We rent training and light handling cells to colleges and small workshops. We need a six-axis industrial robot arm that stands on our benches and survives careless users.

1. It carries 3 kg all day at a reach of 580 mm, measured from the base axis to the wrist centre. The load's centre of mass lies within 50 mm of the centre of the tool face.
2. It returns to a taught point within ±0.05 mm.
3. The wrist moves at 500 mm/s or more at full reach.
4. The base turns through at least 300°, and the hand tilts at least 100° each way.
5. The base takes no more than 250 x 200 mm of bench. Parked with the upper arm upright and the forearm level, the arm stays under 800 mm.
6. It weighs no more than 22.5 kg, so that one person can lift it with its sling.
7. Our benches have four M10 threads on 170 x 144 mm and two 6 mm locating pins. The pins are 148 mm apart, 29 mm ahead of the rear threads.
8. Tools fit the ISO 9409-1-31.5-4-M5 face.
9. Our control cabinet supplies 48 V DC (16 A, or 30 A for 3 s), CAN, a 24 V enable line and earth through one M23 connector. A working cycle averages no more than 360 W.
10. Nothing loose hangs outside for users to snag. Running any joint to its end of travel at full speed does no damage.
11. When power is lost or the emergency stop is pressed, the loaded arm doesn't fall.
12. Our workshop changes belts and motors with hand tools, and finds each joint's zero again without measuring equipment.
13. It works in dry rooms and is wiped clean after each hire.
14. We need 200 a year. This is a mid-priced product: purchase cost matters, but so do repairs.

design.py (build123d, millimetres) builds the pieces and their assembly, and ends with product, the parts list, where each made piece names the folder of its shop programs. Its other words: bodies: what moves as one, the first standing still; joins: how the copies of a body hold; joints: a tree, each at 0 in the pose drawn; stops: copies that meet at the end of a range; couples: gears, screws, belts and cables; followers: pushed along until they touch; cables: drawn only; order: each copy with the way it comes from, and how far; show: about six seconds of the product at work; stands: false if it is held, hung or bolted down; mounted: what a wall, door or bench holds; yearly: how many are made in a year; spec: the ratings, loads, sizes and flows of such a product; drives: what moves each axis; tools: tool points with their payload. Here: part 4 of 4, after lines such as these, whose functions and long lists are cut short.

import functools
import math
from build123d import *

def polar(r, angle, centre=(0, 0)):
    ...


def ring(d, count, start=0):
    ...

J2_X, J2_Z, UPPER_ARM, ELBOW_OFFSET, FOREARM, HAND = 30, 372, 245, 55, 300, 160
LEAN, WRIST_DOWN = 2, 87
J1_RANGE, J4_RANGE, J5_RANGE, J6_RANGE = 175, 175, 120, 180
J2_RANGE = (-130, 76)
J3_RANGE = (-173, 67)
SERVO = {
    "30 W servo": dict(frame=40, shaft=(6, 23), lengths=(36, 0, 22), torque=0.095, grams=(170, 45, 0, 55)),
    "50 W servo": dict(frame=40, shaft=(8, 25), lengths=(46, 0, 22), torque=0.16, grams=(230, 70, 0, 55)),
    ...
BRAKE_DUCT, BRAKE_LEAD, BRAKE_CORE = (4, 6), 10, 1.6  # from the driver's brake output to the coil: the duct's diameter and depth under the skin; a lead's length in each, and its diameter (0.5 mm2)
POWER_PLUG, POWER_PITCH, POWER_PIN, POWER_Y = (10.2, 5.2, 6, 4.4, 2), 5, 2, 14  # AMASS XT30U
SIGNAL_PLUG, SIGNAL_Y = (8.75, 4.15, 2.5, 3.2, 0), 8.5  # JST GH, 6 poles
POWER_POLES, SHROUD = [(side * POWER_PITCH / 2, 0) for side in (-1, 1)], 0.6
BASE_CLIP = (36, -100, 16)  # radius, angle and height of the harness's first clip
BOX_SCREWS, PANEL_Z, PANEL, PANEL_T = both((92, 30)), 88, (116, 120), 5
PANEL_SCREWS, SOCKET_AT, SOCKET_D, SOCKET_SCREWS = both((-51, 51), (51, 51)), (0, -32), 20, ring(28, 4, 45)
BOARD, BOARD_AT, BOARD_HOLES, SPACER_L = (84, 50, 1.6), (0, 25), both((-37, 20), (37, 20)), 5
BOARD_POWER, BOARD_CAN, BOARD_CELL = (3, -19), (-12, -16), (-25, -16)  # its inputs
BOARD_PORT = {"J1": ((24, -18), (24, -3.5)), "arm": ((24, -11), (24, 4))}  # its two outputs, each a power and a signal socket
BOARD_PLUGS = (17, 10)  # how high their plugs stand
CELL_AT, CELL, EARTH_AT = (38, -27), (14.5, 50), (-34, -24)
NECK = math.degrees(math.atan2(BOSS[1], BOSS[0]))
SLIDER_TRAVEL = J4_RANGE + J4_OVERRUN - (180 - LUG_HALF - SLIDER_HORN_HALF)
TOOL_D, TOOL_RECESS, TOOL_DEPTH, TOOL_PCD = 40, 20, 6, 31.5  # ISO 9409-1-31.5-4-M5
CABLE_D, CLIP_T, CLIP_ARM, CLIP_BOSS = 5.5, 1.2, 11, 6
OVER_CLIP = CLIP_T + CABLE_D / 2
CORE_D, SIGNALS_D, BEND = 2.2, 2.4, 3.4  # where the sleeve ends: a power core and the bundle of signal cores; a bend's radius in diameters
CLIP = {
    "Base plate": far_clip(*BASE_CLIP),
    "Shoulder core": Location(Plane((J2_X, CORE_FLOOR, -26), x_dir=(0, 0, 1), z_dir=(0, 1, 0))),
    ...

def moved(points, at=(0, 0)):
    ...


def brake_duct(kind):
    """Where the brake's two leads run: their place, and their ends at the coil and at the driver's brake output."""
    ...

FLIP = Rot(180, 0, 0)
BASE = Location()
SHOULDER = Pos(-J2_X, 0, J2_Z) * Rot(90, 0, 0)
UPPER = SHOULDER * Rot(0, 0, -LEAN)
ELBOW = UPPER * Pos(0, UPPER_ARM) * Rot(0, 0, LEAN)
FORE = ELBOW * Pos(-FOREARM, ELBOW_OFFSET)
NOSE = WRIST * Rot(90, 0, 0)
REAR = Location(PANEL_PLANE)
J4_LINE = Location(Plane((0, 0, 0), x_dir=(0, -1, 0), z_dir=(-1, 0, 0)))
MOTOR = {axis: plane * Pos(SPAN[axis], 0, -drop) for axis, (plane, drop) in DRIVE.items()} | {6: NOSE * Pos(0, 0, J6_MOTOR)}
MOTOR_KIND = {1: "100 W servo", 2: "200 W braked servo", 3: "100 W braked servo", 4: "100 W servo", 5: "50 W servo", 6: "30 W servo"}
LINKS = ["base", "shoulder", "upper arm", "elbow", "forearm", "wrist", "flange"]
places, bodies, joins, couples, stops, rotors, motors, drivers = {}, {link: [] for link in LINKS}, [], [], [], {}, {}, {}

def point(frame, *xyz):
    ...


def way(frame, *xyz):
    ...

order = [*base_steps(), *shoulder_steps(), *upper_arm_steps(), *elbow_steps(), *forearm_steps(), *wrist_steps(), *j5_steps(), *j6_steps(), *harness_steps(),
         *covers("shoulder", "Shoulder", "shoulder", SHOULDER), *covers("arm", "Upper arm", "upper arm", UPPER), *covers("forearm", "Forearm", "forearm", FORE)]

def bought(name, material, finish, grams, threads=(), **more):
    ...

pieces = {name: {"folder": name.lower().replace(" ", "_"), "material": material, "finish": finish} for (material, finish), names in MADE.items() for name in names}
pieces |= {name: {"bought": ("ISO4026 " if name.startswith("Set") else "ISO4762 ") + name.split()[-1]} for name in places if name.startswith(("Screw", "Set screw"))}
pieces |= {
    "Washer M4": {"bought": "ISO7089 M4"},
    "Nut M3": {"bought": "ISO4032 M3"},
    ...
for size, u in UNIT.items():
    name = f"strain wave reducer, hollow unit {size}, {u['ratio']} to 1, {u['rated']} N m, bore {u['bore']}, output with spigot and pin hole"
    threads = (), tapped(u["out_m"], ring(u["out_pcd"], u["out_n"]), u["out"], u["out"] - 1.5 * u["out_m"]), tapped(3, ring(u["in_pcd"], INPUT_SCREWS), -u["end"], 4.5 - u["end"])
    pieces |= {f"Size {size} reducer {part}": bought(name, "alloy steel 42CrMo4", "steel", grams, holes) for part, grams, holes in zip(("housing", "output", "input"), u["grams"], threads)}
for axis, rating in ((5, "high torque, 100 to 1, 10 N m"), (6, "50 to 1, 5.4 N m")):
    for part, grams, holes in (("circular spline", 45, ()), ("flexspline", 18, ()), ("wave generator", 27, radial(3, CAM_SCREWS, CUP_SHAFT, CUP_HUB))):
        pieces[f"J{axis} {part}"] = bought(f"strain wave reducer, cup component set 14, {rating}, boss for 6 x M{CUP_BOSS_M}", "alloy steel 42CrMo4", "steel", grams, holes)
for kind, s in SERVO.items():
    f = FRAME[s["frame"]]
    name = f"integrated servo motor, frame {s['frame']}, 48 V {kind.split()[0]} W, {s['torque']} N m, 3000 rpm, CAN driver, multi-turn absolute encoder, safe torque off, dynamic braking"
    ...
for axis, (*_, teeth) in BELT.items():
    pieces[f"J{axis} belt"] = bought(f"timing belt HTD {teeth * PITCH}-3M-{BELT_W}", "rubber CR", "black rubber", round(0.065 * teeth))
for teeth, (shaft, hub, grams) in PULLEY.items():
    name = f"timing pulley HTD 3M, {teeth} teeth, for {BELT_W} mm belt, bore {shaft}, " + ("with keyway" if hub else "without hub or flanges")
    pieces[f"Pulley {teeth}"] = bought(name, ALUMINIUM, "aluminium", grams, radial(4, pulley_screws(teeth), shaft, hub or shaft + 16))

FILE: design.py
for piece, name, grams in (("Bearing 6808", "sealed ball bearing 6808-2RS, 40 x 52 x 7", (18, 13)), ("Bearing 6810", "sealed ball bearing 6810-2RS, 50 x 65 x 7", (30, 20)), ("Bearing 6805", "sealed ball bearing 6805-2RS, 25 x 37 x 7", (13, 9)),
                           ("Bearing 698", "sealed ball bearing 698-2RS, 8 x 19 x 6", (4.7, 2.5)), ("Crossed roller bearing", "sealed crossed roller bearing 25 x 41 x 8, outer ring split", (37, 13))):
    pieces |= {f"{piece} {part} ring": bought(name, "bearing steel 100Cr6", "steel", g) for part, g in zip(("outer", "inner"), grams)}

# ---------------------------------------------------------------- axes and drives

# Each torque is the lesser of the reducer's rating and what the motor gives through it: 65% in a hollow unit, 70% in a cup set. J5's driver limits its peak to 28 N m.
AXES = {
    1: (BASE, (-J1_RANGE, J1_RANGE), 40, 82, 90),
    2: (SHOULDER * FLIP, [limit - LEAN for limit in J2_RANGE], 67, 157, 90),
    3: (ELBOW, [limit - LEAN for limit in J3_RANGE], 40, 82, 90),
    4: (FORE * J4_LINE, (-J4_RANGE, J4_RANGE), 22, 43, 120),
    5: (FORE, (-J5_RANGE - WRIST_DOWN, J5_RANGE - WRIST_DOWN), 10, 28, 120),
    6: (NOSE, (-J6_RANGE, J6_RANGE), 3.3, 10, 180),
}


def hinge(name, on, moves, line, **more):
    return {"name": name, "type": "hinge", "on": on, "moves": moves, "at": point(line, 0, 0, 0), "axis": way(line), **more}


def along(line, axis):
    """The line, turned to point as this axis does."""
    return line * FLIP if Vector(way(line)).dot(Vector(way(AXES[axis][0]))) < 0 else line


joints = [hinge(f"J{axis}", LINKS[axis - 1], LINKS[axis], line, range=list(limits)) for axis, (line, limits, *_) in AXES.items()]
joints += [hinge(name, on, name, along(line, int(name[1]))) for name, (on, line, _) in rotors.items()]
joints.append(hinge("J4 stop", "forearm", "J4 stop", AXES[4][0], range=[-SLIDER_TRAVEL, SLIDER_TRAVEL]))
followers = [{"joint": "J4 stop", "between": ["J4 stop slider-1", "J4 stop lug-1"], "pushed": True}]
drives = [{"joint": f"J{axis}", "by": motors[axis], "rated": rated, "peak": peak, "speed": speed, "brake": "braked" in MOTOR_KIND[axis]} for axis, (_, _, rated, peak, speed) in AXES.items()]

# ---------------------------------------------------------------- cables

BOARD_FRAME = REAR * Pos(*BOARD_AT, -SPACER_L) * Rot(0, 180, 0)
TIED_Y = (CABLE_D - SERVO[MOTOR_KIND[6]]["frame"]) / 2


def reach(d, before, after):
    """How far from a corner its bend begins."""
    return BEND * d * math.tan(math.radians(before.get_angle(after)) / 2)


def cable(d, colour, *corners):
    """A cable from corner to corner (body, frame, x, y, z), with each corner rounded."""
    spots = [Vector(point(*corner[1:])) for corner in corners]
    legs = [(b - a).normalized() for a, b in zip(spots, spots[1:])]
    through, last = [(corners[0][0], spots[0], legs[0])], (corners[-1][0], spots[-1], legs[-1])
    for corner, spot, before, after in zip(corners[1:], spots[1:], legs, legs[1:]):
        for at, leg in ((spot - before * reach(d, before, after), before), (spot + after * reach(d, before, after), after)):
            if min((at - through[-1][1]).length, (at - last[1]).length) > 0.3:
                through.append((corner[0], at, leg))
    return {"d": d, "finish": f"{colour} rubber", "through": [[body, [round(v, 2) for v in spot], [round(v, 4) for v in leg]] for body, spot, leg in [*through, last]]}


def behind(axis, x, y, depth=16):
    """A corner behind a servo's driver."""
    return LINKS[axis - 1], MOTOR[axis], x, y, -sum(SERVO[MOTOR_KIND[axis]]["lengths"]) - depth


def port(axis, side):
    """Where plus, minus and the signal cores leave the plugs of a driver, and which way."""
    poles = [*[behind(axis, x, side * POWER_Y, sum(POWER_PLUG[3:])) for x, _ in POWER_POLES], behind(axis, 0, side * SIGNAL_Y, SIGNAL_PLUG[3])]
    return [Vector(point(*pole[1:])) for pole in poles], Vector(way(MOTOR[axis] * FLIP))


def board_port(name):
    (power, signal), (high, low) = BOARD_PORT[name], BOARD_PLUGS
    poles = [*[(*at, high) for at in moved(POWER_POLES, power)], (*signal, low)]
    return [Vector(point(BOARD_FRAME, x, y, BOARD[2] + z)) for x, y, z in poles], Vector(way(BOARD_FRAME))


def tails(poles, out, end, inner):
    """The cores from the sleeve's end to their plugs: a bend, a straight and a bend each. The outer cores of a turn bend later."""
    mouth = Vector(point(*end[1:]))
    ahead = (mouth - Vector(point(*inner[1:]))).normalized()
    middle = (poles[2] - mouth + (out - ahead) * BEND * CORE_D).normalized()
    across = (poles[1] - poles[0]).normalized()
    side = math.copysign(1, across.cross(out).dot(poles[2] - poles[0]))
    for before, after in ((-out, middle), (middle, ahead)):
        across -= (before + after) * (across.dot(after) / (1 + before.dot(after)))
    starts = [Plane(mouth, x_dir=across, z_dir=ahead).from_local_coords((x, side * y)) for x, y in ring(CABLE_D / 2, 3, 210)]
    found = []
    for start, pole, d, colour in zip(starts, poles, (CORE_D, CORE_D, SIGNALS_D), ("red", "black", "grey")):
        a, b = start, pole
        run, rise = ahead.cross(out).length * max(ahead.dot(pole - other) for other in poles), max(out.dot(start - other) for other in starts)
        for _ in range(60):
            a, b = start + ahead * (reach(d, ahead, b - a) + run + 0.1), pole + out * (reach(d, out, a - b) + rise + 0.1)
        found.append(cable(d, colour, *[(end[0], BASE, *spot) for spot in (start, a, b, pole)]))
    return found


def lead(source, *corners, to):
    """One length of the harness: sleeved from its first corner to its last, with its cores fanned out to a port at each end."""
    return [cable(CABLE_D, "black", *corners), *tails(*source, corners[0], corners[1]), *tails(*to, corners[-1], corners[-2])]


def brake_leads(axis):
    (x, _), *ends = brake_duct(MOTOR_KIND[axis])
    return [cable(BRAKE_CORE, colour, *[(LINKS[axis - 1], MOTOR[axis], x, y, z) for z in ends]) for colour, y in (("red", -1), ("blue", 1))]


def over_clip(piece, body, frame, *along):
    """Corners on the line of a cable clip."""
    return [(body, frame * CLIP[piece], x, 0, OVER_CLIP) for x in along]


def from_socket(x, y):
    return "base", REAR, SOCKET_AT[0] + x, SOCKET_AT[1] + y, PANEL_T - 16


def at_board(connector, x=0):
    return "base", BOARD_FRAME, connector[0] + x, 2 - BOARD[1] / 2, BOARD[2] + 3.5


# The box holds the contactor and, on the arm's side of it, the braking resistor, which cuts in at 53 V. 3.6 V from the backup cell keeps the encoders' turn counts.
# The stop button opens the contactor and the enable line. On the base board that line passes relay K1, which the fused 48 V holds closed: an open fuse or a failed supply opens it too.
# The enable line feeds every driver's safe-torque-off input, and the brake outputs of the J2 and J3 drivers.
# The driver closes that switch only once its motor holds the load. It opens it at any trip, under 36 V, on a lost CAN heartbeat, and 0.1 s before it takes the torque off; unpowered, the switch is open.
# A driver that is tripped, unpowered or without the enable line also shorts its motor, so a level hand with 3 kg sinks at about 1 degree a second, and doesn't fall.
# Earth ends on a spot of the panel that is masked from the anodising. The base board fuses (20 A), clamps and buffers the 48 V, and joins it with the signals at two ports.
# The harness is loose, fine-stranded FEP cores in a braided sleeve: 2 x 1.5 mm2 (20 A) on the power plugs (15 A, 30 A peak); and, of 0.14 mm2 on the signal plugs (1 A), a twisted CAN pair,
# It twists on each axis, over 140 mm or more between two clips, or in the wrist a clip and a tie; no plug takes twist or pull.
# Each servo has its own driver and encoder input. Together they draw 15 A at their rated current, and 28 A at the joints' peak torques. J1 has its own lead, so that no plug carries more than 12.5 A, 23 A peak:
# board - J1 (100 W, 2.6 A, peak 5.1)
# board - J2 (200 W, 5.2 A, 9.8, brake) - J3 (100 W, 2.6 A, 5.1, brake) - J4 (100 W, 2.6 A, 3.6) - J5 (50 W, 1.3 A, 2.2) - J6 (30 W, 0.8 A, 2.4, ends the CAN bus)
cables = [
    *[cable(2.2, colour, from_socket(-x - 3, 4), ("base", REAR, -x - 3, -28, -23), at_board(BOARD_POWER, x)) for colour, x in (("red", -2.54), ("black", 2.54))],
    cable(2.4, "grey", from_socket(7, -3), ("base", REAR, 14, -33, -23), at_board(BOARD_CAN, -2.5)),
    cable(2, "yellow", from_socket(5, 2), ("base", REAR, 8, -30, -22), at_board(BOARD_CAN, 3.75)),
    cable(2.2, "green", from_socket(-5, -4), ("base", REAR, -10, -39, -21), ("base", REAR, EARTH_AT[0], -51, -3), ("base", REAR, EARTH_AT[0], EARTH_AT[1] - 15, -2.2)),
    *[cable(1, colour, ("base", REAR, CELL_AT[0] - CELL[0] / 2, x - 11, -8.5), ("base", REAR, -BOARD_CELL[0] - x, x - 11, -9), at_board(BOARD_CELL, x)) for colour, x in (("red", -1.25), ("black", 1.25))],
    *lead(board_port("J1"), ("base", BASE, 58, -29, 74), ("base", BASE, 46, -37, 58), ("base", BASE, 17, -46, 50), ("base", BASE, 16, -46, 12), behind(1, -13, -27), to=port(1, -1)),
    *lead(board_port("arm"), ("base", BASE, 57, -39, 86), ("base", BASE, 44, -50, 70), ("base", BASE, *polar(62, BASE_CLIP[1]), 60), *over_clip("Base plate", "base", BASE, 26, -BASE_CLIP[0]),
          *over_clip("Shoulder core", "shoulder", SHOULDER, 26, -49), behind(2, 21, -11), to=port(2, -1)),
    *lead(port(2, 1), behind(2, -21, 20, 14), *over_clip("Shoulder cable cheek", "shoulder", SHOULDER, 22, -60), *over_clip("Upper arm link", "upper arm", UPPER, -52, 42),
          ("upper arm", UPPER, *polar(94, NECK), -62), behind(3, 12, -12, 17), to=port(3, 1)),
    *lead(port(3, -1), behind(3, -24, -10, 24), *over_clip("Upper arm cable cheek", "upper arm", UPPER, 22, -75), *over_clip("Elbow cap", "elbow", ELBOW, -38, 18), behind(4, 23, -22, 4), to=port(4, -1)),
    *lead(port(4, 1), behind(4, -21, 3, 9), *over_clip("Elbow housing", "elbow", ELBOW, -26), ("forearm", FORE, 177, 0, 0), *over_clip("Forearm neck", "forearm", FORE, -37, 7), to=port(5, -1)),
    *lead(port(5, 1), behind(5, -21, 21), *over_clip("Forearm fork", "forearm", FORE, 18, -25), ("forearm", FORE, 45, 10, -56), ("forearm", FORE, 0, 2, -56), behind(6, 0, TIED_Y, 42), behind(6, 0, TIED_Y, 18), to=port(6, -1)),
    *brake_leads(2),
    *brake_leads(3),
]

show = [
    {"move": {"J1": -50, "J2": -25, "J3": 10, "J5": -32}, "seconds": 1.1},
    {"move": {"J2": -48, "J3": 18, "J5": -63, "J6": 90}, "seconds": 0.9},
    {"move": {"J2": -5, "J3": -20, "J5": 0}, "seconds": 0.9},
    {"move": {"J1": 60, "J4": 90, "J5": -30, "J6": -100}, "seconds": 1.3},
    {"move": {"J2": -45, "J3": 15, "J4": 0, "J5": -57}, "seconds": 1.0},
    {"move": {"J1": 0, "J2": 0, "J3": 0, "J5": 0, "J6": 0}, "seconds": 1.0},
]

product = {
    "name": "Six-axis benchtop robot arm, 3 kg, 580 mm",
    "yearly": 200,
    "pieces": pieces,
    "bodies": bodies,
    "joins": joins,
    "joints": joints,
    "stops": stops,
    "followers": followers,
    "couples": couples,
    "drives": drives,
    "tools": [{"on": "Tool flange-1", "at": point(NOSE, 0, 0, HAND), "payload_kg": 3}],
    "cables": cables,
    "order": order,
    "show": show,
    "spec": {"grams": 22500, "volts": 48, "watts": 360, "mates": [["Tool flange-1", f"PCD {TOOL_PCD}"]]},
    "stands": False,
    "mounted": ["Base plate-1"],
}
